We are a service company that makes industrial sites safe after fires, leaks and collapses, and we build our own field equipment.
We need a humanoid robot that walks, or kneels and drives on wheels, so that our crew can stay outside.

1. Four robots a year, at a build cost of no more than €350,000 each, bought parts included. Our workshop is a small machine shop. There is no budget for moulds or casting patterns, and two fitters do all the assembly.
2. No more than 80 kg ready to work, for our vehicle hoist and older floors.
3. No taller than 1.9 m standing and 1.3 m kneeling. With its arms at its sides it must pass a door with 800 mm clear width.
4. Drive at 0.6 m/s on level floors. Climb stairs with 200 mm risers, hands empty. Change between standing and kneeling unaided.
5. Each arm takes 15 kg: low at its side for minutes, standing or kneeling, and at full reach for ten seconds. The grip must reach at least 0.75 m from the shoulder, and down to the floor.
6. Turn valves many times round without letting go: 15 N m to free them, 5 N m while they run.
7. A held object must stay in the hand if power fails.
8. Run for one hour at 48 V, which suits our chargers. Two people must be able to change the battery on site within ten minutes.
9. A radio stop and a button on the robot must each bring it to rest and cut drive power within ten seconds, without a fall.
10. It must hang from one point on our 7 mm lifting rope, for starting and recovery.
11. It works indoors, on dry and dusty sites.
12. An operator outside must get distances and pictures of what lies ahead, by radio.

# The design

## What the job asks of the joints

Three cases size most of the robot. I use an estimated mass of 91 kg, not the 80 kg allowed, so that the joints suit what will really be built.

- **Stairs.** On a 200 mm riser the loaded leg shortens from 780 to 580 mm between hip and ankle. The knee then stands 380 × 400 × sin 96° / 580 = 261 mm out of line. With 83 kg above it, that is 83 × 9.81 × 0.261 = 213 N m.
- **Full reach.** The grip is 355 + 340 + 170 = 865 mm from the shoulder. The load asks 15 × 9.81 × 0.865 = 127 N m, and the arm's own weight brings it to about 170.
- **One leg.** The trunk (51 kg) hangs 105 mm from the hip and the free leg (20 kg) 210 mm, which is 94 N m in roll.

## Main choices

| Question | Chosen | Why the alternative loses |
|---|---|---|
| Which wheels drive? | Those at the knees; castors on the feet | Driven feet would put 0.9 kg of motor and gearhead at each ankle, to be swung at every step |
| Knee drive | Two belted motors | A 50 mm frameless motor in line gives 1.26 × 120 × 0.7 = 106 N m |
| Shoulder gear | Size 25 with a full-length cup, 229 N m | A flat size 25 stops at 123; a flat size 32 is 106 mm across, and the drum is 100 |
| Limb structure | Milled plates that carry load and enclose the drives | A frame under moulded covers needs moulds, paid for by four robots a year |

One knee motor geared 56:16 would also reach the belt's limit, but even with a fan it lasts at only 0.25 × 3.5 × 120 × 0.7 = 73.5 N m. Two give 98.

## Kneeling on four wheels

The 125 mm knee wheels stand 185 mm ahead of the hips. The castors touch 100 to 132 mm behind the hips, depending on their swivel. At an ankle angle of -92° the soles and knee wheels share the floor, which is where rising begins.

The wheels turn at 700°/s, so the robot drives at 700/360 × π × 0.125 = 0.76 m/s.

## Each axis against its load

Joint torque is motor torque × belt ratio × gear ratio × 0.7, capped by 100 N of belt pull and by the gear's rating.

| Axis | Drive | Asked, N m | Lasting / peak, N m |
|---|---|---|---|
| Knee | two 200 W, 56:24, size 32, 120:1 | 213 | 98 / 224 |
| Hip pitch | two 200 W, 56:24, size 25, 120:1 | about 100, trunk level; 345 / 2 = 172 upright with both arms loaded at full reach, so it must lean back | 75 / 117 |
| Hip roll | 200 W, 56:16, size 25, 160:1 | 94 | 47 / 123 |
| Hip yaw, waist | as hip roll | acceleration, and a valve's 15 | 47 / 123 |
| Ankle, both axes | 200 W, 36:14, size 20, 160:1 | 98 at the toe's edge | 34 / 64 |
| Shoulder pitch, roll | 200 W, 56:16, cup 25, 160:1 | 170 | 47 / 229 |
| Shoulder yaw | frameless, cup 20, 160:1 | 100 | 47 / 120 |
| Elbow | 200 W, 56:14, size 25, 160:1 | 87, forearm level | 53 / 123 |
| Forearm twist | frameless, size 17, 120:1 | 26 | 27 / 37 |
| Wrist pitch | 100 W, 42:14, size 17, 120:1 | 26 | 15 / 37 |
| Hand twist | frameless, size 14, 100:1 | 15 | 7.7 / 19 |
| Wheel | 200 W, 36:18, gearhead 43:1 | about 1, rolling | 7 / 15 |

A 6 N m servo tilts the head. That makes 32 axes with the two grippers.

In each limb fork the gear's crossed roller bearing locates the joint. The spigot opposite slides in a ball bearing with 0.02 mm of play, so the two bearings don't strain each other.

At the knee, two 5 mm dowels, 95 mm apart, pin the drive's carrier to its thigh plate. From torque alone each takes 224 / 0.095 = 2.4 kN, or 120 MPa in shear. At the shoulder, 18 M3 flange screws hold 18 × 2.8 kN × 0.15 × 39.5 mm = 300 N m by friction, against 229.

## A hand that keeps hold

One motor turns a 6 × 1 mm screw. Its lead angle is about 3°, below the friction angle, so the fingers stay shut without current. Links tie all three fingers to the nut. This saves motors, but the fingers can't adapt singly to a shape.

For valves, a 36-contact slip ring in the wrist lets the hand turn without end.

## Materials and processes

At four a year all the metal and rubber pieces that we make are cut from stock. Pockets get cutter radii, and holes in edges are drilled in jigs.

| Pieces | Material | Process |
|---|---|---|
| Limb plates, cheeks, hip and ankle crosses, pelvis and chest plates | 6061-T6 | milled, mostly from two sides |
| Hip bridge, shoulder base, knee and wrist blocks, force sensors, phalanges | 7075-T6 | milled |
| Posts, rotor hubs | 7075-T6 | turned |
| Spigots, sleeves, motor cans | 6061-T6 | turned; a spigot's seat and flange in one chucking |
| Belt covers, 2 mm walls | 6061-T6 | hollowed from plate |
| Finger links and coupler | 7075-T6 | laser cut, holes reamed |
| Panels and lids, mostly 1.5 mm | 5052-H32 | laser cut, bent where needed |
| Soles, knee rests, grip pads | rubber | laser cut |
| Axle caps | stainless 303 | turned |
| Joint boards | FR4 | six layers, assembled |

## Bought parts and wiring

The 27 strain wave units come in five sizes, and 25 of the motors are the same 200 W type, which keeps buying and spares simple. Nineteen joint boards sit in the limbs and body, near their motors.

At the waist, hip yaw, shoulder pitch and yaw, and forearm twist, cables run through the hollow gear shafts, in sleeves with 12.5 or 19 mm ways that pass the plugs. At most forks they pass through the hollow spigots. Five feeds cross the waist in a loose bow. The head's cables loop in the open.

## Assembly and service

In each strain wave drive the wave generator is pressed into the plate's bearing and takes its pulley or hub before the gear covers it. An anvil can then back it up, and no press force crosses the bearing balls. The gear slides on last, and retaining compound holds its inner bearing.

Drives are built into their housings, then pelvis, legs, chest and arms follow. For a new knee belt, the front panel, screws and dowels come out, and both knee carriers slide from the thigh with the shin. The battery leaves forwards after six screws.

## Check against the brief

| Need | Verdict |
|---|---|
| 1 Cost | Not costed; served by stock material, no moulds, and shared motors and gears. Prices against the €350,000, and the hours that four robots a year ask of the shop and its two fitters, have to be worked out before release |
| 2 Mass 80 kg | **Missed**: estimated 91.4 kg. The milled plates and housings must lose 11.4 kg; their strength has to be worked out anew |
| 3 Size | Met: 1.70 m standing, 1.13 m kneeling, 608 mm wide over the elbow covers, within 1.9 m, 1.3 m and 800 mm |
| 4 Driving | Met: 0.76 m/s, for 0.6 asked |
| 4 Stairs, rising | To be tested: the stair takes 213 of the knee's 224 N m |
| 5 Low carry | Arm torque met standing, with the arm hanging: 15 × 9.81 × 0.036 = 5.3 N m at the offset elbow, which lasts at 53; the fingers' hold is to be tested. Kneeling, to be tested: the bent elbow needs about 50 N m, and with a 16-tooth motor pulley it would last at only 47. With 14 teeth it lasts at 0.12 × 56/14 × 160 × 0.7 = 53.8 N m, at an eighth less speed. That is little to spare over a guessed load, so a hold of some minutes must still show that the motor stays cool enough |
| 5 Full reach | **Missed** until the lean described here is worked out. Arm torque is under the peaks; ten seconds of heating, the rubber's grip and balance, above all with both arms loaded, are to be tested. Kneeling upright with both loaded, it tips: 30 × 0.695 = 20.9 kg m ahead of the wheels, about 91 × 0.185 = 16.8 behind. Standing upright, it tips even with one: 15 × 0.77 = 11.6 kg m ahead of the toes, about 91 × 0.11 = 10.0 behind. Each stretched arm's own weight adds (170 − 127) / 9.81 = 4.4 kg m in front. The controller must first lean it back, by angles to be worked out for the lightened robot. They must spare the hips too: upright with both arms loaded, these need about 30 × 9.81 × 0.88 + 2 × 43 = 345 N m, above their 2 × 117 = 234 |
| 5 Reach | Met: 865 mm against 750, with the kneeling shoulder 805 mm above the floor |
| 6 Valves | Joint torque met: 19 N m peak to free a valve at 15, 7.7 lasting to run it at 5, endless. The fingers' hold on a valve is to be tested |
| 7 Grip without power | To be tested: the self-locking screw keeps the fingers shut, but the pads must also hold the load as the arm sinks |
| 8 Supply | 48 V met; one hour to be tested: 48 × 13 = 624 Wh allows about 620 W on average. Walking throughout isn't shown: with each leg bearing alone for half the time, hip roll has a root mean square of 94 × √0.5 = 66 N m, above its lasting 47. Fans and finned clamps for its motors, or rests, have to be worked out before release |
| 8 Battery change | To be timed |
| 9 Stop | Power goes after 5 s; a full crouch at 40°/s takes 155/40 = 3.9 s. A stop in mid-stride, and whether it stays up once hips and ankles have no power, are to be tested |
| 10 Lifting | The 20 mm eye takes the rope's shackle, with 91 × 9.81 / (2 × 8 × 10) = 5.6 MPa beside it in a steady lift; jerks and the hanging angle are to be tested. The plate's edge can cut a rope that is tied straight into the eye, so a bow shackle rated for 500 kg joins the two: its 8 mm pin passes the eye, and its 12 mm jaw the 10 mm plate. It is kept with the robot, and isn't drawn |
| 11 Dust | To be tested: gears are sealed and belts covered, but the body's vents are open. It isn't watertight |
| 12 View | Tilting lidar, two cameras and a router are fitted; coverage to be tested |

These weak spots stay open. The controller must keep the limits that they name, and the crew has yet to agree to them:

- **Ankles.** On one foot, 64 N m holds the mass centre only 71 mm ahead of the ankle, though the sole reaches 110. The controller must keep it within those 71 mm.
- **Walking with 15 kg in one hand.** This can ask about 145 N m of the opposite hip's roll, above its 123, unless the trunk leans. The controller leans it before such a step, until its 51 kg hang at least (145 − 123) / (51 × 9.81) = 0.044 m nearer the standing leg.
- **Rising.** From a deep kneel it needs both knees, and any load is set down first.
- **Brakes.** There are none, so it must kneel or hang before power goes. A blown fuse leaves no time for that, and it can fall. While its drives are live and it is off the rope, people must stay farther away than it can reach in a fall with its arms out, and stop it by radio.
- **Leg clearance.** The legs can meet at the inward ends of hip yaw and roll; the controller checks each move for that, and refuses one that would bring them together.

The model that follows has neither the lighter plates and housings nor the angles of the lean at full reach. Both hold up its release. So do the cost and the working hours, and the cooling or rests for the hip roll motors, until they are worked out, and the shackle and the controller's limits until the robot has them.

design.py (build123d, millimetres) builds the pieces and their assembly, and ends with product, the parts list, where each made piece names the folder of its shop programs. Part 1 of 6:

FILE: design.py
"""The pieces of a link are drawn in that link's frame, as the robot stands with its arms down
x forward, y left, z up, the origin on the joint that carries it. Handed pieces are drawn for
the right side. A drive has a frame of its own, its seat: the origin lies on the face that the
gear unit is screwed to, z points away from the gear, and x towards the motor."""
import math
from contextlib import contextmanager, nullcontext
from dataclasses import dataclass, replace
from functools import partial

from build123d import *


# ---------------------------------------------------------------- skeleton
THIGH, SHIN, SOLE = 400, 380, 130  # hip to knee, knee to ankle, ankle to the underside of the sole
HIP_Y = 105
SHOULDER_X, SHOULDER_Y, SHOULDER_Z = 15, 245, 460  # from the middle between the hips
UPPER_ARM, FOREARM, ELBOW_OFFSET = 355, 340, 36
WHEEL_D, WHEEL_W, WHEEL_AT = 125, 24, (58, -122)  # on the shin
RIGHT, LEFT = -1, 1

# The kneeling pose, in degrees from standing with the arms down
HIP_PITCH, KNEE = -52, 152
ANKLE_PITCH = 90 - HIP_PITCH - KNEE
ARM_POSE = {RIGHT: (35, 48, 30, -150, 27, 31, 20), LEFT: (33, 15, -16, -149, -32, 37, 37)}

# ---------------------------------------------------------------- sizes that all drives share
PLATE, SEAT = 8, 6  # a drive plate, and what is left of it under the gear
PILOT = PLATE - SEAT
POCKET = 5  # depth of the lightening pockets
LEAD = 0.5  # lead-in chamfers
PLAY, PRESS, HUB_PRESS = 0.04, 0.02, 0.04  # over the diameter: on pilots; the interference of bearing rings and dowels; that of hubs and bushes
SHEET, BEND = 1.5, 3  # panels, and their inside radius
GEAR_FLANGE, OUTPUT_STEP = 7, 1.5
SHAFT_END, INNER_BEARING_Z = 15.5, -14  # on a gear's hollow input shaft
CUP_PLAY = 0.02  # over the diameter: the flexspline slides over that shaft's inner bearing
DRIVE_PIN, DOWEL_D = 4, 5  # how far the drive pins stand out of a gear's output; dowels in the joints that carry torque
BELT_PITCH, BELT_W, BELT_LAND, BELT_BACK, BELT_TOOTH = 3, 6, 0.38, 0.8, 1.1  # 3GT
BELT_PULL = 100  # N at the most, of the 120 that such a belt bears with six teeth in mesh
PULLEY_W, SHAFT_FLAT = 9, 0.5
PULLEY_Z = SEAT + 0.5
TENSION = 1  # a motor slides this far each way in its slots
MOTOR_WEB, SLIDE_W, SLIDE_PLAY = 3, 38, 0.2  # metal under a motor's screws; half the width of the slide that carries a pair of motors, and its play
SLIP, FLOAT = 0.02, 1  # a spigot is this much thinner than its bearing's bore, and its shoulder stands this far off the ring
RUN = 0.2  # between faces that slide past each other
ENTRY = 1  # lead-in on a block that a yoke's cheeks slide over
EFFICIENCY = 0.7  # from a motor to its joint
COVER_H, COVER_WALL, COVER_EDGE, COVER_POST, COVER_SINK = 12, 2, 3, 9, 3.5
PEG_D, PEG_H, PEG_WALL = 3, 1.5, 4.5  # keeps a cover with one screw from turning
TWIN = 21  # paired motors stand this far to each side
BOARD_L, BOARD_W, BOARD_T, BOARD_HOLES, BOARD_BAY, BOARD_LAND = 70, 44, 1.6, 63, 54, 3.6  # joint board
HEAT_LAND, HEAT_GAP = 12, 2  # under its transistors: half the width of the metal that takes their heat, and how far that lies below the board
BUS_PLUG, MOTOR_PLUG, AUX_PLUG, CAN_PLUG = (-20, 17, 11), (19, 17, 11), (-30, 12, 5), (-8.5, 18, 5)  # x, y to each side, height

# Metric screws: pitch, clearance hole, cap head, hexagon key. Cap screws are class 12.9, and screws that go into metal get medium thread locker
METRIC = {2.5: (0.45, 2.9, 4.5, 2), 3: (0.5, 3.4, 5.5, 2.5), 4: (0.7, 4.5, 7, 3), 5: (0.8, 5.5, 8.5, 4), 6: (1, 6.6, 10, 5)}
STANDARD = {"Cap": "ISO4762", "Countersunk": "ISO10642", "Button": "ISO7380", "Set": "ISO4026"}
SINK = 2.24  # head of ISO 10642, in diameters

X, Y, Z = Vector(1, 0, 0), Vector(0, 1, 0), Vector(0, 0, 1)
TOP, SIDE, FRONT = Plane.XY, Plane.XZ, Plane.YZ  # SIDE looks to the robot's right
UP = (Align.CENTER, Align.CENTER, Align.MIN)
DOWN = (Align.CENTER, Align.CENTER, Align.MAX)


# ================================================================ sketches and features
class Lobe(tuple):
    """In an outline: an arc of radius r about (x, y), where a plain (x, y, r) is a rounded corner."""


def lobe(x, y, r):
    return Lobe((x, y, r))


def polar(r, degrees, about=(0, 0)):
    return about[0] + r * math.cos(math.radians(degrees)), about[1] + r * math.sin(math.radians(degrees))


def ring(d, count, first=0):
    return [polar(d / 2, first + 360 * k / count) for k in range(count)]


def grid(xs, ys):
    return [(x, y) for x in xs for y in ys]


def pair(v, about=0):
    return about - v, about + v


def mirrored(*half):
    """The points of an outline that is symmetric about x, from those on and below that axis."""
    return [*half, *(type(p)((p[0], -p[1], *p[2:])) for p in reversed(half) if p[1])]


def arcs(points, r=0):
    """For each point of a counter-clockwise outline: centre, signed radius, and the bearing and sweep of its arc."""
    reach = [p[2] if isinstance(p, Lobe) else 0 for p in points]
    normals = []
    for k, (p, q) in enumerate(zip(points, [*points[1:], points[0]])):
        lean = math.acos((reach[k] - reach[(k + 1) % len(points)]) / math.dist(p[:2], q[:2]))
        normals.append(math.degrees(math.atan2(q[1] - p[1], q[0] - p[0]) - lean))
    found = []
    for k, p in enumerate(points):
        start, sweep = normals[k - 1], (normals[k] - normals[k - 1]) % 360
        if isinstance(p, Lobe):
            found.append((p[:2], p[2], start, sweep))
            continue
        sweep -= 360 * (sweep > 180)
        radius = math.copysign(p[2] if len(p) > 2 else r, sweep)
        found.append((polar(-radius / math.cos(math.radians(sweep / 2)), start + sweep / 2, p), radius, start, sweep))
    return found


def outline(*points, r=0):
    """A face from corners (x, y) of radius r, corners (x, y, radius) and lobes, joined by tangents."""
    if sum(p[0] * q[1] - p[1] * q[0] for p, q in zip(points, [*points[1:], points[0]])) < -1e-6:
        points = points[::-1]
    turns = [[polar(radius, start + sweep * t, centre) for t in (0, 0.5, 1)] for centre, radius, start, sweep in arcs(points, r)]
    edges = []
    for turn, after in zip(turns, [*turns[1:], turns[0]]):
        if math.dist(turn[0], turn[2]) > 1e-6:
            edges.append(Edge.make_three_point_arc(*turn))
        if math.dist(turn[2], after[0]) > 1e-6:
            edges.append(Edge.make_line(turn[2], after[0]))
    return Face(Wire(edges))


def rect(x0, x1, y0, y1, r=0):
    return outline((x0, y0), (x1, y0), (x1, y1), (x0, y1), r=r)


def disc(d, at=(0, 0)):
    return Face(Wire.make_circle(d / 2, Plane(origin=(*at, 0))))


def slot(a, b, width):
    return outline(lobe(*a, width / 2), lobe(*b, width / 2))


def octagon(across, at=(0, 0), r=3):
    return outline(*(polar(across / 2 / math.cos(math.pi / 8), 22.5 + 45 * k, at) for k in range(8)), r=r)


def facing(at, z, x=None):
    """A work plane at a point, looking along z."""
    return Plane(origin=at, z_dir=z, x_dir=x or (Y if abs(Vector(z).X) > 0.99 else X))


def pad(sketch, a, b, on=TOP, mode=Mode.ADD):
    """Extrudes a face, or a list of them, from a to b above a plane."""
    faces = sketch if isinstance(sketch, list) else [sketch]
    extrude(Sketch([on.offset(a) * face for face in faces]), amount=b - a, dir=on.z_dir, mode=mode)


pocket = partial(pad, mode=Mode.SUBTRACT)
trim = partial(pad, mode=Mode.INTERSECT)


def holes(d, points, a, b, on=TOP):
    pocket([disc(d, p) for p in points], a, b, on)


def hole(d, a, b, on=TOP, at=(0, 0)):
    holes(d, [at], a, b, on)


def turned(*profile, on=TOP, mode=Mode.ADD):
    """Revolves a profile of (diameter, z), or (diameter, z, chamfer), about the plane's normal."""
    corners, points = [Vector(p[0] / 2, 0, p[1]) for p in profile], []
    for k, (p, corner) in enumerate(zip(profile, corners)):
        neighbours = corners[k - 1], corners[(k + 1) % len(corners)]
        points += [corner + (n - corner).normalized() * p[2] for n in neighbours] if len(p) > 2 else [corner]
    revolve(on * Face(Wire.make_polygon(points)), Axis(on.origin, on.z_dir), mode=mode)


def seat_bore(d, mouth, floor, on=TOP):
    """A bearing seat or pilot bore with its lead-in."""
    lead = mouth + math.copysign(LEAD, floor - mouth)
    turned((0, mouth), (d + 2 * LEAD, mouth), (d, lead), (d, floor), (0, floor), on=on, mode=Mode.SUBTRACT)


def rim(part, way):
    """The outer edges of the face that lies furthest along a direction."""
    return part.faces().filter_by(Axis((0, 0, 0), way)).sort_by(Axis((0, 0, 0), way))[-1].outer_wire().edges()


@dataclass(frozen=True)
class Panel:
    """Bent sheet: the counter-clockwise path of its inner face on a plane, and its edges above that plane."""
    path: tuple
    on: Plane
    edges: tuple
    radius: float = BEND

    def normal(self, k):
        a, b = self.path[k], self.path[k + 1]
        return Vector(b[1] - a[1], a[0] - b[0]).normalized()

    def section(self):
        last = len(self.path) - 1
        inner, outer = [], []
        for k, p in enumerate(self.path):
            m, n = self.normal(max(k - 1, 0)), self.normal(min(k, last - 1))
            q = Vector(*p) + (m + n) * (SHEET / (1 + m.dot(n)))
            bent = 0 < k < last
            inner.append((*p, self.radius * bent))
            outer.append((q.X, q.Y, (self.radius + SHEET) * bent))
        return outline(*outer, *inner[::-1])

    def face(self, k):
        """The outside of the k-th flat: the origin at its start, x along the path."""
        n, turn = self.normal(k), self.on.from_local_coords
        origin = turn(Vector(*self.path[k]) + n * SHEET)
        return Plane(origin=origin, z_dir=turn(n) - self.on.origin, x_dir=turn(Vector(-n.Y, n.X)) - self.on.origin)


@dataclass(frozen=True)
class Screws:
    """A hole series. Each seat lies where a head bears; grip is the length that is clamped, sink the counterbore."""
    head: str
    d: float
    length: float
    grip: float
    seats: tuple
    sink: float = 0

    @property
    def name(self):
        return f"{self.head} screw M{self.d}x{self.length}"

    def moved(self, place):
        return replace(self, seats=tuple(place * seat for seat in self.seats))

    def __add__(self, other):
        return replace(self, seats=self.seats + other.seats)


def screws(head, d, length, grip, on, points, sink=0):
    return Screws(head, d, length, grip, tuple(on.location * Pos(*p) for p in points), sink)


cap, flush, button = (partial(screws, head) for head in ("Cap", "Countersunk", "Button"))


def clear(*series):
    """Clearance holes, with the countersink or counterbore that the screws take."""
    for s in series:
        _, through, head, _ = METRIC[s.d]
        with Locations(*s.seats):
            Cylinder(through / 2, s.grip + 1, align=DOWN, mode=Mode.SUBTRACT)
            if s.head == "Countersunk":
                Cone(through / 2, SINK * s.d / 2, (SINK * s.d - through) / 2, align=DOWN, mode=Mode.SUBTRACT)
            if s.sink:
                Cylinder(head / 2 + 0.25, s.sink, align=UP, mode=Mode.SUBTRACT)


def tap(*series):
    """Tapped holes, drilled four pitches past the screws' tips."""
    for s in series:
        with Locations(*(seat * Pos(0, 0, 1 - s.grip) for seat in s.seats)):
            Cylinder(s.d / 2, 1 + s.length - s.grip + 4 * METRIC[s.d][0], align=DOWN, mode=Mode.SUBTRACT)


@dataclass(frozen=True)
class Dowels:
    """A pin series across a joint. Each seat lies in the joint, with z into the piece that slides on; proud is the length in that piece."""
    length: float
    proud: float
    seats: tuple

    def moved(self, place):
        return replace(self, seats=tuple(place * seat for seat in self.seats))


def dowels(length, proud, on, points):
    return Dowels(length, proud, tuple(on.location * Pos(*p) for p in points))


def ream_tight(*series, depth=0):
    """The holes that dowels are pressed into."""
    for s in series:
        with Locations(*s.seats):
            Cylinder((DOWEL_D - PRESS) / 2, depth or s.length - s.proud + 2, align=DOWN, mode=Mode.SUBTRACT)


def ream_free(series, depth):
    """The holes that slide over them."""
    with Locations(*series.seats):
        Cylinder((DOWEL_D + PRESS) / 2, depth, align=UP, mode=Mode.SUBTRACT)


def threads(*series):
    """The same holes as a bought unit lists them."""
    return [{"male": False, "d": s.d, "pitch": METRIC[s.d][0], "from": (seat * Pos(0, 0, -s.grip)).position, "to": (seat * Pos(0, 0, -s.length - 1)).position}
            for s in series for seat in s.seats]


# ================================================================ parts list
ALU, HARD_ALU, SHEET_ALU, STEEL = "aluminium 6061-T6", "aluminium 7075-T6", "aluminium 5052-H32", "stainless steel 303"
SILVER, BLUE, RED, BLACK = "anodised aluminium", "#1b3c96 anodised aluminium", "#b0302a anodised aluminium", "black plastic"
PIECES, MAKERS = {}, {}


def made(name, material=ALU, finish=SILVER):
    """Enters the function that follows in the parts list, as a piece that the shop makes."""
    def enter(maker):
        PIECES[name], MAKERS[name] = {"folder": name.lower().replace(" ", "_"), "material": material, "finish": finish}, maker
        return maker
    return enter


def bought(name, sold_as, **data):
    def enter(maker):
        PIECES[name], MAKERS[name] = {"bought": sold_as, **data}, maker
        return maker
    return enter


def other_hand(maker):
    with BuildPart() as part:
        add(maker())
        mirror(about=SIDE, mode=Mode.REPLACE)
    return part.part


@dataclass(frozen=True)
class Bearing:
    bore: float
    od: float
    width: float
    sold_as: str
    grams: float = 0

    @property
    def name(self):
        return f"Bearing {self.bore}x{self.od}"

    @property
    def seat(self):
        return self.od - PRESS

    @property
    def journal(self):
        return self.bore + PRESS


BEARING_17 = Bearing(17, 26, 5, "BEARING 6803")
BEARING_20, BEARING_25, BEARING_30, BEARING_40, BEARING_50, BEARING_60, NECK_BEARING = (
    Bearing(d, od, w, f"thin section bearing {d} x {od} x {w}, radial", grams)
    for d, od, w, grams in ((20, 32, 7, 18), (25, 32, 4, 7), (30, 42, 7, 25), (40, 52, 7, 32), (50, 65, 7, 50), (60, 78, 10, 100), (50, 62, 6, 36)))


@dataclass(frozen=True)
class Shaft:
    """A gear's hollow input shaft, and the way that is left in it inside a cable sleeve: the harness passes with its plugs on."""
    bearing: Bearing
    bore: float
    way: float

    @property
    def d(self):
        return self.bearing.bore

    @property
    def lip(self):
        return self.bearing.od - 2.5

    @property
    def sleeve_head(self):
        return self.bore + 1


THIN_SHAFT, WIDE_SHAFT = Shaft(BEARING_17, 15, 12.5), Shaft(BEARING_25, 22, 19)


@dataclass(frozen=True)
class Gear:
    """A strain wave unit with a crossed roller bearing, and the ball bearing that a fork has opposite it."""
    size: int
    ratio: int
    od: float
    length: float
    bolts: tuple  # flange: circle, count, thread
    body: float
    output: float
    output_bolts: tuple
    web: float  # of the piece that the output is screwed to
    access: float  # bore for the heads of those screws
    idler: Bearing
    gap: float  # from the idler plate's seat to that bearing
    shaft: Shaft
    torque: tuple  # N m: lasting, at every start and stop, and in a collision
    grams: tuple
    cup: bool = False  # of the high torque series, with a cup of full length; the others are flat

    @property
    def name(self):
        return f"{self.size} ratio {self.ratio}" + " cup" * self.cup

    @property
    def teeth_d(self):
        return self.size * 2.54

    @property
    def o_ring(self):
        return round(self.teeth_d) + 3

    @property
    def pins(self):
        """Drive pins as thick as the output's screws stand between those, and carry what friction doesn't."""
        return ring(self.output_bolts[0], self.output_bolts[1] // 2)

    def flange_screws(self, seat=TOP, grip=GEAR_FLANGE, every=1):
        circle, count, d = self.bolts
        back = Plane(seat.location * Pos(0, 0, -grip) * Rot(180, 0, 0))
        return cap(d, grip + 5, grip, back, ring(circle, count, 30 * (count == 6))[::every])

    @property
    def spigot_screws(self):
        """The spigot opposite carries no torque, and takes only some of the flange's holes."""
        return self.flange_screws(grip=SPIGOT_FLANGE, every=3 if self.cup else 2)

    def output_screws(self, seat=TOP, grip=None, sink=0):
        circle, count, d = self.output_bolts
        grip = grip or self.web
        back = Plane(seat.location * Pos(0, 0, -self.length - grip) * Rot(180, 0, 0))
        return cap(d, grip + d + 1 + (d > 5), grip, back, ring(circle, count, 180 / count), sink)


GEAR_14 = Gear(14, 100, 55, 22, (49, 6, 3), 43, 32, (22, 4, 3), 4, 28.5, BEARING_20, 12, THIN_SHAFT, (7.7, 19, 35), (130, 60, 40))
GEAR_17 = Gear(17, 120, 60, 22, (54, 6, 3), 48, 36, (22, 4, 3), 4, 28.5, BEARING_20, 12, THIN_SHAFT, (27, 37, 71), (160, 80, 45))
GEAR_20 = Gear(20, 160, 70, 25, (64, 8, 3), 58, 46, (30, 6, 4), 5, 38.5, BEARING_30, 14, THIN_SHAFT, (34, 64, 95), (240, 140, 65))
GEAR_25 = Gear(25, 160, 85, 28, (79, 12, 3), 73, 58, (39, 6, 5), 6, 48.5, BEARING_40, 19, WIDE_SHAFT, (75, 123, 204), (370, 260, 95))
GEAR_32 = Gear(32, 120, 106, 34, (98, 8, 4), 90, 74, (50, 6, 6), 8, 61, BEARING_50, 14, WIDE_SHAFT, (151, 226, 359), (660, 560, 150))
HIP_GEAR = replace(GEAR_25, ratio=120, torque=(75, 117, 204))
# The shoulders lift 15 kg on a long arm: about 170 N m in pitch and roll, and 100 N m in yaw, which is more than flat units of these sizes bear
SHOULDER_GEAR = replace(GEAR_25, cup=True, length=38, bolts=(79, 18, 3), torque=(140, 229, 408), grams=(450, 340, 115), idler=BEARING_60, gap=14, access=74)
YAW_GEAR = replace(GEAR_20, cup=True, length=35, bolts=(64, 12, 3), torque=(64, 120, 191), grams=(310, 200, 80))
SPIGOT_FLANGE = 5


@dataclass(frozen=True)
class Motor:
    watts: int
    d: float
    length: float
    encoder: float
    pilot: float
    shaft: float
    bolts: tuple  # distance, thread
    torque: tuple  # N m: lasting, and at the peak
    grams: tuple

    def screws(self, seat=TOP, at=(0, 0)):
        return cap(self.bolts[1], 8, MOTOR_WEB, seat.offset(MOTOR_WEB), [(at[0], y) for y in pair(self.bolts[0] / 2, at[1])])


# A motor lasts at the torque on its nameplate; the boards allow the peak for seconds, by a thermal model
BIG_MOTOR = Motor(200, 30, 64, 8, 12, 5, (24, 3), (0.12, 0.83), (220, 70, 12))  # 4.3 A and 30 A
SMALL_MOTOR = Motor(100, 26, 42, 6, 10, 4, (21, 2.5), (0.06, 0.4), (115, 35, 6))  # 2.1 A and 14 A
FAN_COOLED = 0.25  # lasting torque of the big motor in its finned clamp under a fan, at 9 A
KIT_TORQUE = {8: (0.25, 0.75), 14: (0.42, 1.26)}  # frameless motors, by the height of their stack


def pitch_radius(teeth):
    return teeth * BELT_PITCH / (2 * math.pi)


@dataclass(frozen=True)
class Belt:
    """A belt stage from one motor or a pair; the belt's length sets the distance."""
    teeth: int
    large: int  # teeth of the pulleys
    small: int
    shaft: Shaft
    motor: Motor = BIG_MOTOR
    across: tuple = (0,)
    flat: bool = False  # the large pulley isn't pressed on, but slides on to a flat, as the shaft lies in a closed gearhead

    @property
    def pulleys(self):
        return f"Pulley {self.large} teeth bore {self.shaft.d}" + " with flat" * self.flat, f"Pulley {self.small} teeth bore {self.motor.shaft}"

    def wheels(self, distance, out=0):
        return [lobe(0, 0, pitch_radius(self.large) + out), *(lobe(distance, y, pitch_radius(self.small) + out) for y in self.across)]

    def stations(self, distance):
        """Each pulley's arc, with the belt's length up to it; and the whole length."""
        found, run = [], 0
        turns = arcs(self.wheels(distance))
        for (centre, r, start, sweep), (to, r2, _, _) in zip(turns, [*turns[1:], turns[0]]):
            found.append((run, centre, r, start, sweep))
            run += r * math.radians(sweep) + math.sqrt(math.dist(centre, to) ** 2 - (r - r2) ** 2)
        return found, run

    @property
    def distance(self):
        c = self.teeth * BELT_PITCH / 2
        for _ in range(12):
            c -= (self.stations(c)[1] - self.teeth * BELT_PITCH) / 2
        return c

    @property
    def motors(self):
        return [(self.distance, y) for y in self.across]

    @property
    def torque(self):
        """At the large pulley, lasting and at the peak, up to what the belt bears. Paired motors are fan cooled."""
        lasting, peak = self.motor.torque
        most = BELT_PULL * pitch_radius(self.large) / 1000
        return [min(most, t * len(self.across) * self.large / self.small) for t in (FAN_COOLED if len(self.across) > 1 else lasting, peak)]


WRIST_BELT = Belt(60, 42, 14, THIN_SHAFT, SMALL_MOTOR)
WHEEL_BELT = Belt(58, 36, 18, THIN_SHAFT, flat=True)
ANKLE_ROLL_BELT, ANKLE_BELT = (Belt(teeth, 36, 14, THIN_SHAFT) for teeth in (67, 97))
ELBOW_BELT = Belt(80, 56, 14, WIDE_SHAFT)  # for a lasting carry with the arm bent; only five teeth mesh on the motor, but at the gear's limit the belt pulls just 41 N
BODY_BELT, HIP_ROLL_BELT = (Belt(teeth, 56, 16, WIDE_SHAFT) for teeth in (84, 87))
TWIN_BELT = Belt(135, 56, 24, WIDE_SHAFT, across=pair(TWIN))  # six teeth mesh on each motor
BELTS = (WRIST_BELT, WHEEL_BELT, ANKLE_ROLL_BELT, ANKLE_BELT, ELBOW_BELT, BODY_BELT, HIP_ROLL_BELT, TWIN_BELT)

# In-line joints have a frameless motor on the input shaft; sizes above the gear's seat
STATOR_D, STATOR_BORE, ROTOR_BORE, WINDING, STACK_END = 50, 35, 26, 4, 26
HUB_END, READER_Z, READER_HOLE, CAN_END = 36, 37, 20, 40
FOREARM_CAN, CAN_STEP = (60, 66, 9, 14), 1  # a can's diameter where it is let in and at its neck; height and length of its screws
TWIST_CAN_D = 58
# The home sensor's lead passes the bulkhead between two flange screws, outside the O-ring; in a can it goes on beside the stator in a round groove
HOME_HOLE, HOME_GROOVE, HOME_WAY = 2.8, 6.4, {14: (24.5, 0), 17: (26, 0), 20: polar(32, 180 / YAW_GEAR.bolts[1])}  # by the gear's size


def make_screw(head, d, length):
    _, _, cap_d, key = METRIC[d]
    tip = [(d, -length), (0, -length)]
    top = {"Cap": d, "Button": 0.55 * d}.get(head, 0)
    with BuildPart() as screw:
        if head == "Cap":
            turned((0, top), (cap_d, top), (cap_d, 0), (d, 0), *tip)
        elif head == "Button":
            turned((0, top), (1.2 * d, top), (1.9 * d, 0), (d, 0), *tip)
        elif head == "Countersunk":
            turned((0, 0), (SINK * d, 0), (d, (1 - SINK) * d / 2), *tip)
        else:
            turned((0, 0), (d, 0), *tip)
        pocket(outline(*ring((key if head == "Cap" else 0.6 * d) / math.cos(math.pi / 6), 6)), top - 0.4 * d, top)
    return screw.part


def make_bearing_ring(bearing, outer):
    wall = 0.24 * (bearing.od - bearing.bore)
    inside, outside = (bearing.bore + 1.5 * wall, bearing.od) if outer else (bearing.bore, bearing.bore + 1.4 * wall)
    with BuildPart() as race:
        turned((inside, 0), (outside, 0), (outside, bearing.width), (inside, bearing.width))
    return race.part


def make_pin(d, length):
    with BuildPart() as pin:
        turned((0, 0), (d, 0, 0.1 * d), (d, length, 0.1 * d), (0, length))
    return pin.part


def dowel(d, length):
    bought(f"Dowel {d}x{length}", f"hardened dowel pin {d} m6 x {length}, steel, ISO 8734", material="hardened steel, 60 HRC", finish="ground steel",
           grams=round(0.0062 * d * d * length, 1))(partial(make_pin, d, length))
    return f"Dowel {d}x{length}"


@dataclass(frozen=True)
class Bush:
    """A plastic bush that keeps cables off the edge of a hole; it hangs from z = 0, and its flange, if it has one."""
    bore: float
    od: float
    length: float
    flange: float = 0

    @property
    def name(self):
        return f"Cable bush {self.bore}x{self.length}"


def make_bush(bush):
    od, top = bush.od + HUB_PRESS, 1 if bush.flange else 0
    collar = [(od, 0), (bush.flange, 0), (bush.flange, top)] if bush.flange else [(od, 0)]
    with BuildPart() as part:
        turned((bush.bore, top - bush.length), (od, top - bush.length, 0.3), *collar, (bush.bore, top, 0.3))
    return part.part


WIDE_BUSH, ANKLE_BUSH, COVER_BUSH = Bush(18, 20, 17, 26), Bush(10, 12, 12), Bush(18, 20, 3, 24)
PLATE_BUSH, WRIST_BUSH = Bush(12, 14, PLATE), Bush(12, 14, 20)
for b in (WIDE_BUSH, ANKLE_BUSH, COVER_BUSH, PLATE_BUSH, WRIST_BUSH):
    bought(b.name, "flanged " * bool(b.flange) + f"plain bush {b.bore} x {b.od} x {b.length}" + f", flange {b.flange}" * bool(b.flange) + ", plastic",
           material="PA6", finish="dark grey plastic", grams=round(0.005 * b.od * (b.length + 2), 1))(partial(make_bush, b))


def make_o_ring(bore):
    with BuildPart() as seal:
        revolve(SIDE * octagon(1, (bore / 2 + 0.5, 0), r=0), Axis.Z)
    return seal.part


def make_circular_spline(gear):
    cup, race = -gear.length + gear.output_bolts[2] + 3, -gear.length + 4.5
    with BuildPart() as spline:
        turned((gear.teeth_d + 0.3, 0), (gear.o_ring, 0), (gear.o_ring, -0.8), (gear.o_ring + 2.6, -0.8), (gear.o_ring + 2.6, 0),
               (gear.od, 0, LEAD), (gear.od, -GEAR_FLANGE), (gear.body, -GEAR_FLANGE), (gear.body, 2 - gear.length, LEAD),
               (gear.output + 0.1, 2 - gear.length), (gear.output + 0.1, race - 1.2), (gear.output + 2.5, race), (gear.output + 0.1, race + 1.2),
               (gear.output + 0.1, cup - 0.1), (gear.teeth_d + 0.3, cup - 0.1))
        clear(gear.flange_screws())
    return spline.part


def make_flexspline(gear):
    cup, race, end = -gear.length + gear.output_bolts[2] + 3, -gear.length + 4.5, -gear.length
    bearing, bore = gear.shaft.bearing, gear.shaft.sleeve_head
    top, boss, fit, relief = INNER_BEARING_Z + bearing.width, bearing.od + 4, bearing.od + CUP_PLAY, bearing.od - 3
    with BuildPart() as spline:
        turned((bore, end), (gear.output, end, LEAD), (gear.output, race - 1.2), (gear.output + 2.4, race), (gear.output, race + 1.2),
               (gear.output, cup), (gear.teeth_d, cup), (gear.teeth_d, -1), (gear.teeth_d - 1.2, -1), (gear.teeth_d - 1.2, cup + 1),
               (boss, cup + 1), (boss, top), (fit, top, 0.3), (fit, INNER_BEARING_Z), (relief, INNER_BEARING_Z),
               (relief, INNER_BEARING_Z - 0.7), (bore, INNER_BEARING_Z - 0.7))
        bolts = gear.output_screws()
        with Locations(*(seat * Pos(0, 0, -bolts.grip) for seat in bolts.seats)):
            Cylinder(bolts.d / 2, bolts.length - bolts.grip + 1.5, align=DOWN, mode=Mode.SUBTRACT)
        for at in gear.pins:
            turned((0, end), (bolts.d, end), (bolts.d, end - DRIVE_PIN, LEAD), (0, end - DRIVE_PIN), on=facing((*at, 0), Z))
    return spline.part


def make_wave_generator(gear):
    d, bore = gear.shaft.d, gear.shaft.bore
    top, hub, cam = INNER_BEARING_Z + gear.shaft.bearing.width, d + 2, gear.teeth_d - 1.4
    with BuildPart() as generator:
        turned((bore, INNER_BEARING_Z), (d, INNER_BEARING_Z, 0.3), (d, top), (hub, top), (hub, -7), (cam, -7),
               (cam, -1), (hub, -1), (hub, 0), (d, 0), (d, SHAFT_END, 0.3), (bore, SHAFT_END))
    return generator.part


def make_motor_case(motor):
    with BuildPart() as case:
        turned((motor.shaft + 0.1, 2), (motor.pilot, 2, 0.3), (motor.pilot, 0), (motor.d, 0, LEAD), (motor.d, -motor.length), (motor.shaft + 0.1, -motor.length),
               (motor.shaft + 0.1, 4 - motor.length), (motor.d / 2, 4 - motor.length), (motor.d / 2, -9), (motor.shaft + 0.1, -9))
        tap(motor.screws())
    return case.part


def make_motor_rotor(motor):
    with BuildPart() as rotor:
        turned((0, SHAFT_END), (motor.shaft, SHAFT_END, 0.3), (motor.shaft, -9.1), (motor.d / 2 - 1, -9.1), (motor.d / 2 - 1, 4.1 - motor.length),
               (motor.shaft, 4.1 - motor.length), (motor.shaft, -motor.length - 4), (0, -motor.length - 4))
        pocket(rect(motor.shaft / 2 - SHAFT_FLAT, motor.shaft, *pair(motor.shaft)), PULLEY_Z, SHAFT_END)  # flat for the pulley
    return rotor.part


def make_motor_encoder(motor):
    end = -motor.length - motor.encoder
    with BuildPart() as encoder:
        turned((0, end), (motor.d, end, 1), (motor.d, -motor.length), (motor.shaft + 1, -motor.length), (motor.shaft + 1, -motor.length - 5), (0, -motor.length - 5))
    return encoder.part


def make_pulley(teeth, bore, on_motor, flat):
    tips = pitch_radius(teeth) - BELT_LAND
    groove = ((0.1, 1.15), (-BELT_TOOTH - 0.1, 0.55), (-BELT_TOOTH - 0.1, -0.55), (0.1, -1.15))
    rim_points = [polar(tips + min(h, 0), 360 * k / teeth - math.degrees(u / tips)) for k in range(teeth) for h, u in groove]
    with BuildPart() as pulley:
        pad(outline(*rim_points), 0, PULLEY_W)
        if on_motor:  # flanges guide the belt
            pad(disc(2 * tips + 2), 0, 1)
            pad(disc(2 * tips + 2), PULLEY_W - 1, PULLEY_W)
        if flat:  # the bore has the flat of its shaft
            hole(bore + PLAY, 0, PULLEY_W)
            pad(rect((bore + PLAY) / 2 - SHAFT_FLAT, bore / 2 + 1, *pair(bore / 2)), 0, PULLEY_W)
        else:
            hole(bore - HUB_PRESS, 0, PULLEY_W)
    return pulley.part


def make_belt(belt):
    stations, length = belt.stations(belt.distance)

    def point(s, out):
        run, centre, r, start, sweep = [at for at in stations if at[0] <= s % length][-1]
        wrapped = min(s % length - run, r * math.radians(sweep))
        bearing = start + math.degrees(wrapped / r)
        return polar(s % length - run - wrapped, bearing + 90, polar(r + out, bearing, centre))

    tooth = ((-1.05, 0), (-0.5, BELT_TOOTH), (0.5, BELT_TOOTH), (1.05, 0))
    with BuildPart() as band:
        pad(outline(*belt.wheels(belt.distance, BELT_BACK)), *pair(BELT_W / 2))
        pocket(outline(*(point(k * BELT_PITCH + u, -BELT_LAND - h) for k in range(belt.teeth) for u, h in tooth)), *pair(BELT_W))
    return band.part


def make_stator(stack):
    foot = STACK_END - stack
    with BuildPart() as stator:
        turned((STATOR_BORE, foot), (STATOR_BORE + 2, foot), (STATOR_BORE + 2, foot - WINDING), (STATOR_D - 5, foot - WINDING, 1), (STATOR_D - 5, foot), (STATOR_D, foot),
               (STATOR_D, STACK_END), (STATOR_D - 5, STACK_END), (STATOR_D - 5, STACK_END + WINDING, 1), (STATOR_BORE + 2, STACK_END + WINDING),
               (STATOR_BORE + 2, STACK_END), (STATOR_BORE, STACK_END))
    return stator.part


def make_rotor(stack):
    with BuildPart() as rotor:
        turned((ROTOR_BORE, STACK_END - stack), (STATOR_BORE - 1.2, STACK_END - stack), (STATOR_BORE - 1.2, STACK_END), (ROTOR_BORE, STACK_END))
    return rotor.part


RING_ENCODER = "magnetic encoder ring and reader 32, bore 20, 12800 steps"
CODE_RING_BORE, CODE_RING_W = 20, 4
RING_D, RING_L, RING_SHAFT, RING_END, RING_PEG = 12.4, 56, 8, 47, (-19, 0)  # slip ring, and the peg by which the reader turns its rotor


@bought("Encoder ring", RING_ENCODER, material="steel", finish="dark grey steel", grams=14)
def make_encoder_ring():
    with BuildPart() as code:
        turned((CODE_RING_BORE, HUB_END - CODE_RING_W), (32, HUB_END - CODE_RING_W), (32, HUB_END), (CODE_RING_BORE, HUB_END))
    return code.part


@bought("Encoder reader", RING_ENCODER, material="FR4", finish="green plastic", grams=6)
def make_encoder_reader():
    with BuildPart() as reader:
        turned((16, READER_Z), (STATOR_D, READER_Z), (STATOR_D, READER_Z + 2), (16, READER_Z + 2))
        pocket(slot((READER_HOLE, 0), (STATOR_D / 2, 0), 8), READER_Z, READER_Z + 2)  # the motor's lead is laid into this notch
        hole(PEG_D + 0.1, READER_Z, READER_Z + 2, at=RING_PEG)
    return reader.part


# The hand turns on a capsule slip ring in its cable sleeve. Each phase of its two motors has three rings; their 16 signal wires and two screens have one each
SLIP_RING = f"capsule slip ring {RING_D} x {RING_L}, 36 gold contacts of 2 A, 48 V, with its drive arm"


@bought("Slip ring case", SLIP_RING, material="PBT", finish=BLACK, grams=14)
def make_slip_ring_case():
    with BuildPart() as capsule:
        turned((0, CAN_END - RING_L), (RING_D, CAN_END - RING_L, LEAD), (RING_D, CAN_END), (RING_SHAFT + 0.1, CAN_END), (RING_SHAFT + 0.1, CAN_END - 10), (0, CAN_END - 10))
    return capsule.part


@bought("Slip ring rotor", SLIP_RING, material="PBT", finish="dark grey plastic", grams=8)
def make_slip_ring_rotor():
    with BuildPart() as rotor:
        turned((0, CAN_END - 9.9), (RING_SHAFT, CAN_END - 9.9), (RING_SHAFT, RING_END, LEAD), (0, RING_END))
        pad(slot((0, 0), RING_PEG, 5), CAN_END + 0.5, CAN_END + 2)
        pad(disc(5, RING_PEG), READER_Z + 2, CAN_END + 0.5)
        pad(disc(PEG_D, RING_PEG), READER_Z, READER_Z + 2)
    return rotor.part


for b in (BEARING_17, BEARING_20, BEARING_25, BEARING_30, BEARING_40, BEARING_50, BEARING_60, NECK_BEARING):
    for which, share in (("inner", 0.45), ("outer", 0.55)):
        extra = {"material": "bearing steel", "finish": "ground steel", "grams": share * b.grams} if b.grams else {}
        bought(f"{b.name} {which} ring", b.sold_as, **extra)(partial(make_bearing_ring, b, which == "outer"))
for g in (GEAR_14, GEAR_17, GEAR_20, YAW_GEAR, GEAR_25, HIP_GEAR, SHOULDER_GEAR, GEAR_32):  # the home sensor's lead leaves the flange; beside a belt it joins the motor's cable and isn't drawn
    unit = partial(bought, sold_as=f"strain wave reducer, {'high torque cup' if g.cup else 'flat'} hollow unit {g.size}, {g.ratio} to 1, with crossed roller bearing, drive pins and home sensor, "
                                   f"{g.torque[0]} N m lasting, {g.torque[1]} N m repeated, {g.torque[2]} N m for moments", material="alloy steel")
    unit(f"Circular spline {g.name}", finish="bright steel", grams=g.grams[0])(partial(make_circular_spline, g))
    unit(f"Flexspline {g.name}", finish="bright steel", grams=g.grams[1], threads=threads(g.output_screws()))(partial(make_flexspline, g))
    unit(f"Wave generator {g.name}", finish="grey steel", grams=g.grams[2])(partial(make_wave_generator, g))
    bought(f"Gear seal {g.size}", f"ORING {g.o_ring}x1")(partial(make_o_ring, g.o_ring))
for m in (BIG_MOTOR, SMALL_MOTOR):
    unit = partial(bought, sold_as=f"brushless servomotor {m.d} x {m.length}, 48 V {m.watts} W, 16500 rpm, {m.torque[0]} N m, {m.torque[1]} N m peak, with Hall sensors and incremental encoder")
    unit(f"Motor {m.watts} W", material="steel", finish="blackened steel", grams=m.grams[0], threads=threads(m.screws()))(partial(make_motor_case, m))
    unit(f"Motor rotor {m.watts} W", material="steel", finish="bright steel", grams=m.grams[1])(partial(make_motor_rotor, m))
    unit(f"Motor encoder {m.watts} W", material="PA6", finish=BLACK, grams=m.grams[2])(partial(make_motor_encoder, m))
for b in BELTS:
    for pulley, count, bore, on_motor, flat in ((b.pulleys[0], b.large, b.shaft.d, False, b.flat), (b.pulleys[1], b.small, b.motor.shaft, True, True)):
        bought(pulley, f"timing pulley 3GT, {count} teeth, 6 mm belt, bore {bore} " + ("with a flat" if flat else "for a press fit"),
               material="aluminium 6061", finish="aluminium", grams=round(0.016 * (count ** 2 - bore ** 2)))(partial(make_pulley, count, bore, on_motor, flat))
    bought(f"Belt {b.teeth} teeth", f"timing belt round-tooth 3 mm, 6 wide, endless, {b.teeth * BELT_PITCH} long, {b.teeth} teeth",
           material="rubber", finish="black rubber", grams=round(0.04 * b.teeth, 1), flexible=True)(partial(make_belt, b))
for (stack, (lasting, peak)), grams in zip(KIT_TORQUE.items(), ((62, 22), (100, 38))):
    unit = partial(bought, sold_as=f"brushless kit motor without housing, with Hall sensors, 48 V, stack {stack}, {lasting} N m, {peak} N m peak", material="steel")
    unit(f"Stator 50x{stack}", finish="copper", grams=grams[0])(partial(make_stator, stack))
    unit(f"Rotor 50x{stack}", finish="dark grey steel", grams=grams[1])(partial(make_rotor, stack))


# ---------------------------------------------------------------- features that take a drive
def motor_slots(seat, belt):
    """Slots for the motor's face, pilot and screws: it slides in them to tension the belt."""
    motor = belt.motor
    along = lambda width, dy=(0,): [slot((x - TENSION, y + d), (x + TENSION, y + d), width) for x, y in belt.motors for d in dy]
    _, through, head, _ = METRIC[motor.bolts[1]]
    pocket(along(motor.d + 1), -PILOT, 0, seat)
    if motor is SMALL_MOTOR:  # round, for in the plate opposite the same hole takes a cable bush
        holes(PLATE_BUSH.od, belt.motors, 0, SEAT, seat)
    else:
        pocket(along(motor.pilot + 0.2), 0, SEAT, seat)
    pocket(along(through, pair(motor.bolts[0] / 2)), 0, SEAT, seat)
    pocket(along(head + 1, pair(motor.bolts[0] / 2)), MOTOR_WEB, SEAT, seat)


# Paired motors sit on one slide. Its three screws stand inside the belt, clear of the pulleys; with them out, the pair comes away with its pulleys on
SLIDE_AT = Pos(TWIN_BELT.distance, 0)
SLIDE_HOLES = ((3, 0), *grid([-20], pair(17)))
SLIDE_SCREWS = cap(4, 8, SEAT - MOTOR_WEB, TOP.offset(SEAT), SLIDE_HOLES)


def slide_outline(along=0, across=0):
    """About the motors; the notch passes the screw of the hip's cover."""
    return outline(*mirrored((-15 - along, -7, 4), (-26 - along, -12, 4), (-26 - along, -SLIDE_W - across, 12), (17 + along, -SLIDE_W - across, 12)))


def slide_seat(seat):
    """The pocket that guides the slide, windows for the pulleys and the motors' screws, and slots for its own."""
    on, motors = Plane(seat.location * SLIDE_AT), grid([0], pair(TWIN))
    along = lambda width, points: [slot((x - TENSION, y), (x + TENSION, y), width) for x, y in points]
    pocket(slide_outline(TENSION + SLIDE_PLAY, SLIDE_PLAY / 2), -PILOT, MOTOR_WEB, on)
    pocket(along(2 * pitch_radius(TWIN_BELT.small) + 3, motors), MOTOR_WEB, SEAT, on)
    pocket(along(METRIC[BIG_MOTOR.bolts[1]][2] + 1, [(x, y + d) for x, y in motors for d in pair(BIG_MOTOR.bolts[0] / 2)]), MOTOR_WEB, SEAT, on)
    pocket(along(METRIC[SLIDE_SCREWS.d][1], SLIDE_HOLES), MOTOR_WEB, SEAT, on)


@made("Motor slide")
def make_motor_slide():
    motors = grid([0], pair(TWIN))
    with BuildPart() as slide:
        pad(slide_outline(), -PILOT, MOTOR_WEB)
        holes(BIG_MOTOR.d + 1, motors, -PILOT, 0)
        holes(BIG_MOTOR.pilot + 0.1, motors, 0, MOTOR_WEB)
        clear(*(BIG_MOTOR.screws(at=at) for at in motors))
        tap(SLIDE_SCREWS)
    return slide.part


def drive_seat(seat, gear, belt=None, pilot=True):
    """In a plate: pilot and tapped holes for the gear unit or the idler spigot, and the input bearing's seat."""
    if pilot:
        seat_bore(gear.od + PLAY, -PILOT, 0, seat)
    seat_bore(gear.shaft.bearing.seat, 0, gear.shaft.bearing.width, seat)
    hole(gear.shaft.lip, 0, SEAT, seat)
    tap(gear.flange_screws(seat))
    if belt is TWIN_BELT:
        slide_seat(seat)
    elif belt:
        motor_slots(seat, belt)


def output_seat(seat, gear, grip=None, sink=0, room=True):
    """In the piece that a gear turns: room for the unit, the pilot, screw holes, reamed holes for the drive pins, and the cable way."""
    face, through = -gear.length, -gear.length - (grip or gear.web) - sink
    if room:
        hole(gear.od + 2, -GEAR_FLANGE - 5, 0, seat)
        hole(gear.body + 2, face + OUTPUT_STEP, -GEAR_FLANGE - 5, seat)
    seat_bore(gear.output + PLAY, face + OUTPUT_STEP, face, seat)
    hole(gear.shaft.bore - 2, through, face, seat)
    holes(gear.output_bolts[2] + PRESS, gear.pins, face - DRIVE_PIN - 2 if grip else through, face, seat)
    clear(gear.output_screws(seat, grip, sink))

def output_bore(gear, mouth, way, end):
    """The same pilot and cable way in a turned piece, as a profile from its far end to its mouth."""
    floor, bore, pilot = mouth + way * OUTPUT_STEP, gear.shaft.bore - 2, gear.output + PLAY
    return (bore, end), (bore, floor), (pilot, floor), (pilot, mouth, LEAD)


def idler_seat(seat, gear, span, room=True):
    """Opposite the gear, span away: the ball bearing's seat, and the bore through which the output is screwed on."""
    if room:
        hole(gear.od + 2, -gear.gap, 0, seat)
    seat_bore(gear.idler.seat, -gear.gap, -gear.gap - gear.idler.width, seat)
    hole(gear.access, gear.length + gear.web - span, -gear.gap, seat)


def board_screws(on):
    return cap(3, 6, BOARD_T, on.offset(BOARD_T), [(x, 0) for x in pair(BOARD_HOLES / 2)])


def board_bay(on):
    """The joint board bridges this pocket: its transistors lie on a gap pad in the middle, and the plugs' pins in the deeper sides."""
    pocket(rect(*pair(BOARD_BAY / 2), *pair(BOARD_W / 2 + 1), r=5), -HEAT_GAP, 0, on)
    pocket([rect(*pair(BOARD_BAY / 2), s * HEAT_LAND, s * (BOARD_W / 2 + 1), r=5) for s in (-1, 1)], -POCKET, 0, on)
    corners = [rect(s * (BOARD_BAY / 2 - 9), s * (BOARD_L / 2 + 2), t * BOARD_LAND, t * (BOARD_W / 2 + 1), r=3.2) for s, t in grid((-1, 1), (-1, 1))]
    pocket(corners, -1, 0, on)  # only the lands at its screws touch it
    tap(board_screws(on))


@made("Joint board", "FR4", "green plastic")
def make_joint_board():
    with BuildPart() as board:
        pad(rect(*pair(BOARD_L / 2), *pair(BOARD_W / 2), r=2), 0, BOARD_T)
        holes(3.2, [(x, 0) for x in pair(BOARD_HOLES / 2)], 0, BOARD_T)
    return board.part


@bought("Gap pad", "thermal gap pad 50 x 24 x 1.5, 6 W/mK, self-adhesive, squeezed to 1", material="silicone", finish="grey rubber", grams=5)
def make_gap_pad():
    with BuildPart() as gap_pad:
        pad(rect(*pair(25), *pair(HEAT_LAND)), -HEAT_GAP, 1 - HEAT_GAP)
    return gap_pad.part


def spigot(gear):
    """Bolted to the idler plate, it slides, greased, in the ball bearing, so that the gear's own bearing alone locates the joint; the cables pass through it."""
    d, journal, shoulder, end = gear.idler.bore, gear.idler.bore - SLIP, FLOAT - gear.gap, -gear.gap - gear.idler.width
    with BuildPart() as part:
        turned((d - 6, 0, LEAD), (gear.od, 0, LEAD), (gear.od, -SPIGOT_FLANGE), (d + 3, -SPIGOT_FLANGE), (d + 3, shoulder), (journal, shoulder), (journal, end, LEAD), (d - 6, end, LEAD))
        clear(gear.spigot_screws)
    return part.part


@made("Spigot 20")
def make_spigot_20():
    return spigot(GEAR_17)


@made("Spigot 30")
def make_spigot_30():
    return spigot(GEAR_20)


@made("Spigot 40")
def make_spigot_40():
    return spigot(GEAR_25)


@made("Spigot 50")
def make_spigot_50():
    return spigot(GEAR_32)


@made("Spigot 60")
def make_spigot_60():
    return spigot(SHOULDER_GEAR)


SHORT_POST, SHOULDER_POST, LONG_POST, POST_D, POST_BORE, POST_GRIP = 53, 68, 78, BEARING_50.bore, 27, 6
POST_SHOULDER = 30  # from the gear's output to the support bearing


def post_dowels(seat, length, gear):
    end = Plane(seat.location * Pos(0, 0, -gear.length - length) * Rot(180, 0, 0))
    return dowels(16, 8, end, gear.pins[1:])


def post(length, gear=GEAR_25):
    """A hollow shaft, pressed on a gear's drive pins, that runs through a support bearing; the six screws pass through it, and two dowels stand in its end."""
    face, end = -gear.length, -gear.length - length
    with BuildPart() as part:
        turned((POST_BORE, face), (gear.output + PLAY, face), (gear.output + PLAY, face + OUTPUT_STEP, 0.3), (63, face + OUTPUT_STEP), (63, face - 4), (POST_D + 3, face - 4),
               (POST_D + 3, face - POST_SHOULDER), (BEARING_50.journal, face - POST_SHOULDER), (BEARING_50.journal, end, LEAD), (POST_BORE, end, LEAD))
        clear(gear.output_screws(grip=length))
        holes(gear.output_bolts[2] - PRESS, gear.pins, face - DRIVE_PIN - 2, face)
        ream_tight(post_dowels(TOP, length, gear))
    return part.part


def post_screws(seat, length, gear=GEAR_25):
    return gear.output_screws(seat, length + POST_GRIP, sink=12)


def post_seat(seat, length, way=WIDE_BUSH.od, gear=GEAR_25):
    """In the piece that a post carries: its pilot, the counterbored screws, the dowel holes and the cable way."""
    end = -gear.length - length
    seat_bore(POST_D + PLAY, end + PILOT, end, seat)
    hole(way, end - 16, end, seat)
    ream_free(post_dowels(seat, length, gear), 16)
    clear(replace(post_screws(seat, length, gear), grip=POST_GRIP))


@made("Short post", HARD_ALU)
def make_short_post():
    return post(SHORT_POST)


@made("Shoulder post", HARD_ALU)
def make_shoulder_post():
    return post(SHOULDER_POST, SHOULDER_GEAR)


@made("Long post", HARD_ALU)
def make_long_post():
    return post(LONG_POST)


def sleeve(shaft, length):
    """Pressed into the output, it keeps the cables off the spinning input shaft."""
    head, tube = shaft.sleeve_head + 0.03, shaft.bore - 0.6
    with BuildPart() as part:
        turned((shaft.way, 0, LEAD), (head, 0), (head, 6, LEAD), (tube, 6), (tube, length), (shaft.way, length, LEAD))
    return part.part


@made("Short sleeve")
def make_short_sleeve():
    return sleeve(WIDE_SHAFT, GEAR_25.length + SHAFT_END + 0.2)


@made("Long sleeve")
def make_long_sleeve():
    return sleeve(THIN_SHAFT, GEAR_14.length + CAN_END)


@made("Shoulder sleeve")
def make_shoulder_sleeve():
    return sleeve(WIDE_SHAFT, SHOULDER_GEAR.length + SHAFT_END + 0.2)


@made("Yaw sleeve")
def make_yaw_sleeve():
    return sleeve(THIN_SHAFT, YAW_GEAR.length + CAN_END)


@made("Rotor hub", HARD_ALU)
def make_rotor_hub():
    step, fit, bore = HUB_END - CODE_RING_W, THIN_SHAFT.d - HUB_PRESS, THIN_SHAFT.bore + 0.5
    with BuildPart() as hub:
        turned((fit, PULLEY_Z, 0.3), (ROTOR_BORE - 0.03, PULLEY_Z, LEAD), (ROTOR_BORE - 0.03, step, LEAD), (CODE_RING_BORE - 0.03, step), (CODE_RING_BORE - 0.03, HUB_END, LEAD),
               (bore, HUB_END), (bore, SHAFT_END), (fit, SHAFT_END))
    return hub.part


def motor_bore(gear, stack):
    """The inside of an in-line drive, from the gear's seat to the stator's mouth."""
    foot, bearing, lip = STACK_END - stack, gear.shaft.bearing, gear.shaft.lip
    return [(gear.od + PLAY, -PILOT), (gear.od + PLAY, 0), (bearing.seat, 0, LEAD), (bearing.seat, bearing.width), (lip, bearing.width), (lip, SEAT),
            (ROTOR_BORE + 2, SEAT), (ROTOR_BORE + 2, foot - WINDING - 0.5), (STATOR_D - 3, foot - WINDING - 0.5), (STATOR_D - 3, foot), (STATOR_D + 0.05, foot), (STATOR_D + 0.05, CAN_END, LEAD)]


def can_screws(seat, can, outside):
    """Two screws across the piece that the can is let into."""
    d, _, height, length = can
    rows = [flush(5, length, outside - d / 2, Plane(seat.location * Pos(0, 0, height) * Rot(turn, 0, 0) * Pos(0, 0, outside)), [(0, 0)]) for turn in (90, -90)]
    return rows[0] + rows[1]


def can_seat(seat, can, outside):
    seat_bore(can[0] + PLAY, CAN_STEP, CAN_END + 1, seat)
    clear(can_screws(seat, can, outside))


def home_way(gear, floor):
    x, y = HOME_WAY[gear.size]
    hole(HOME_GROOVE, floor, CAN_END, at=(x + 2 - HOME_GROOVE / 2, y))
    hole(HOME_HOLE, 0, floor, at=(x, y))


@made("Twist can")
def make_twist_can():
    with BuildPart() as can:
        turned((GEAR_14.od + PLAY, -GEAR_FLANGE, 0.3), *motor_bore(GEAR_14, 8)[1:], (TWIST_CAN_D, CAN_END, LEAD), (TWIST_CAN_D, -GEAR_FLANGE))
        tap(GEAR_14.flange_screws(), (palm_screws(RIGHT) + palm_screws(LEFT)).moved(HAND_DRIVE.location.inverse()))
        home_way(GEAR_14, STACK_END - 8 - WINDING - 0.5)
    return can.part


NECK_SEAT = -28  # from the seat of the forearm's gear to the ball bearing that shares the arm's bending with it
NECK_FLOAT = 1.5  # from that bearing to the nose's shoulder


@made("Forearm can")
def make_forearm_can():
    mouth, (d, neck, _, _) = NECK_SEAT - NECK_BEARING.width - 1, FOREARM_CAN
    with BuildPart() as can:
        turned((NECK_BEARING.seat, mouth, LEAD), (NECK_BEARING.seat, NECK_SEAT), (GEAR_17.od + 1, NECK_SEAT), (GEAR_17.od + 1, -PILOT), *motor_bore(GEAR_17, 14),
               (d, CAN_END, LEAD), (d, CAN_STEP), (neck, CAN_STEP, LEAD), (neck, mouth, LEAD))
        hole(STATOR_D - 3, SEAT, STACK_END)  # the taps for the cross screws run out here
        tap(GEAR_17.flange_screws(), can_screws(TOP, FOREARM_CAN, ELBOW_W))
        home_way(GEAR_17, SEAT)
    return can.part


# ---------------------------------------------------------------- blue belt covers, in the frame of their drive
@dataclass(frozen=True)
class Cover:
    name: str
    shape: list
    posts: tuple  # along the belt
    holes: tuple = ()
    hole_d: float = 4.5
    pegged: int = 0  # the lobe that has the peg

    def screws(self, seat=TOP):
        grip = COVER_H - COVER_SINK
        return cap(3, round(grip + 5.5), grip, seat.offset(SEAT + grip), [(x, 0) for x in self.posts], sink=COVER_SINK)

    @property
    def peg(self):
        x, _, r = self.shape[self.pegged]
        return (x + (r - PEG_WALL / 2) * (1 if self.pegged else -1), 0) if len(self.posts) == 1 else None


def cover_seat(seat, cover):
    tap(cover.screws(seat))
    if cover.peg:
        hole(PEG_D + 0.1, SEAT - PEG_H - 0.5, SEAT, seat, cover.peg)


def lollipop(r, neck, belt):
    return mirrored(lobe(0, 0, r), (neck, -19, 8), (belt.distance + 16, -19, 12))


HIP_COVER = Cover("Hip cover", mirrored(lobe(0, 0, 33), (82, -36, 10), (94, -47, 14), lobe(TWIN_BELT.distance, -TWIN, 25)), (52, 98), ((0, 0), *TWIN_BELT.motors))
HIP_ROLL_COVER = Cover("Hip roll cover", lollipop(33, 48, HIP_ROLL_BELT), (51,))
ANKLE_COVER = Cover("Ankle cover", [lobe(0, 0, 29), lobe(ANKLE_BELT.distance, 0, 24)], (46, 74), ((0, 0), *ANKLE_BELT.motors))
ANKLE_ROLL_COVER = Cover("Ankle roll cover", mirrored(lobe(10, 0, 33), (41, -13.5, 4), lobe(ANKLE_ROLL_BELT.distance, 0, 11)), (39,))
ELBOW_COVER = Cover("Elbow cover", [lobe(0, 0, 31), lobe(ELBOW_BELT.distance, 0, 22)], (47,), pegged=1)
WRIST_COVER = Cover("Wrist cover", [lobe(0, 0, 24), lobe(WRIST_BELT.distance, 0, 19)], (25,), WRIST_BELT.motors, pegged=1)
WAIST_COVER = Cover("Waist cover", [lobe(0, 0, 33), lobe(BODY_BELT.distance, 0, 22)], (47,), [(0, 0)], hole_d=COVER_BUSH.od)  # the belts of hip yaw and shoulder pitch have it too


def belt_cover(cover):
    top = SEAT + COVER_H
    shape = outline(*cover.shape)
    with BuildPart() as part:
        pad(shape, SEAT, top)
        fillet(rim(part, Z), COVER_EDGE)
        pocket(Face(shape.outer_wire().offset_2d(-COVER_WALL)), SEAT, top - COVER_WALL)
        pad([disc(COVER_POST, (x, 0)) for x in cover.posts], SEAT, top - COVER_WALL)
        if cover.peg:
            x, _, r = cover.shape[cover.pegged]
            pad(disc(2 * r - COVER_WALL, (x, 0)).intersect(rect(*pair(PEG_WALL / 2, cover.peg[0]), *pair(20))).faces()[0], SEAT, top - COVER_WALL)
            pad(disc(PEG_D, cover.peg), SEAT - PEG_H, SEAT)
        clear(cover.screws())
        if cover.holes:
            holes(cover.hole_d, cover.holes, SEAT, top)
    return part.part


@made("Hip cover", finish=BLUE)
def make_hip_cover():
    return belt_cover(HIP_COVER)


@made("Hip roll cover", finish=BLUE)
def make_hip_roll_cover():
    return belt_cover(HIP_ROLL_COVER)


@made("Ankle cover", finish=BLUE)
def make_ankle_cover():
    return belt_cover(ANKLE_COVER)


@made("Ankle roll cover", finish=BLUE)
def make_ankle_roll_cover():
    return belt_cover(ANKLE_ROLL_COVER)
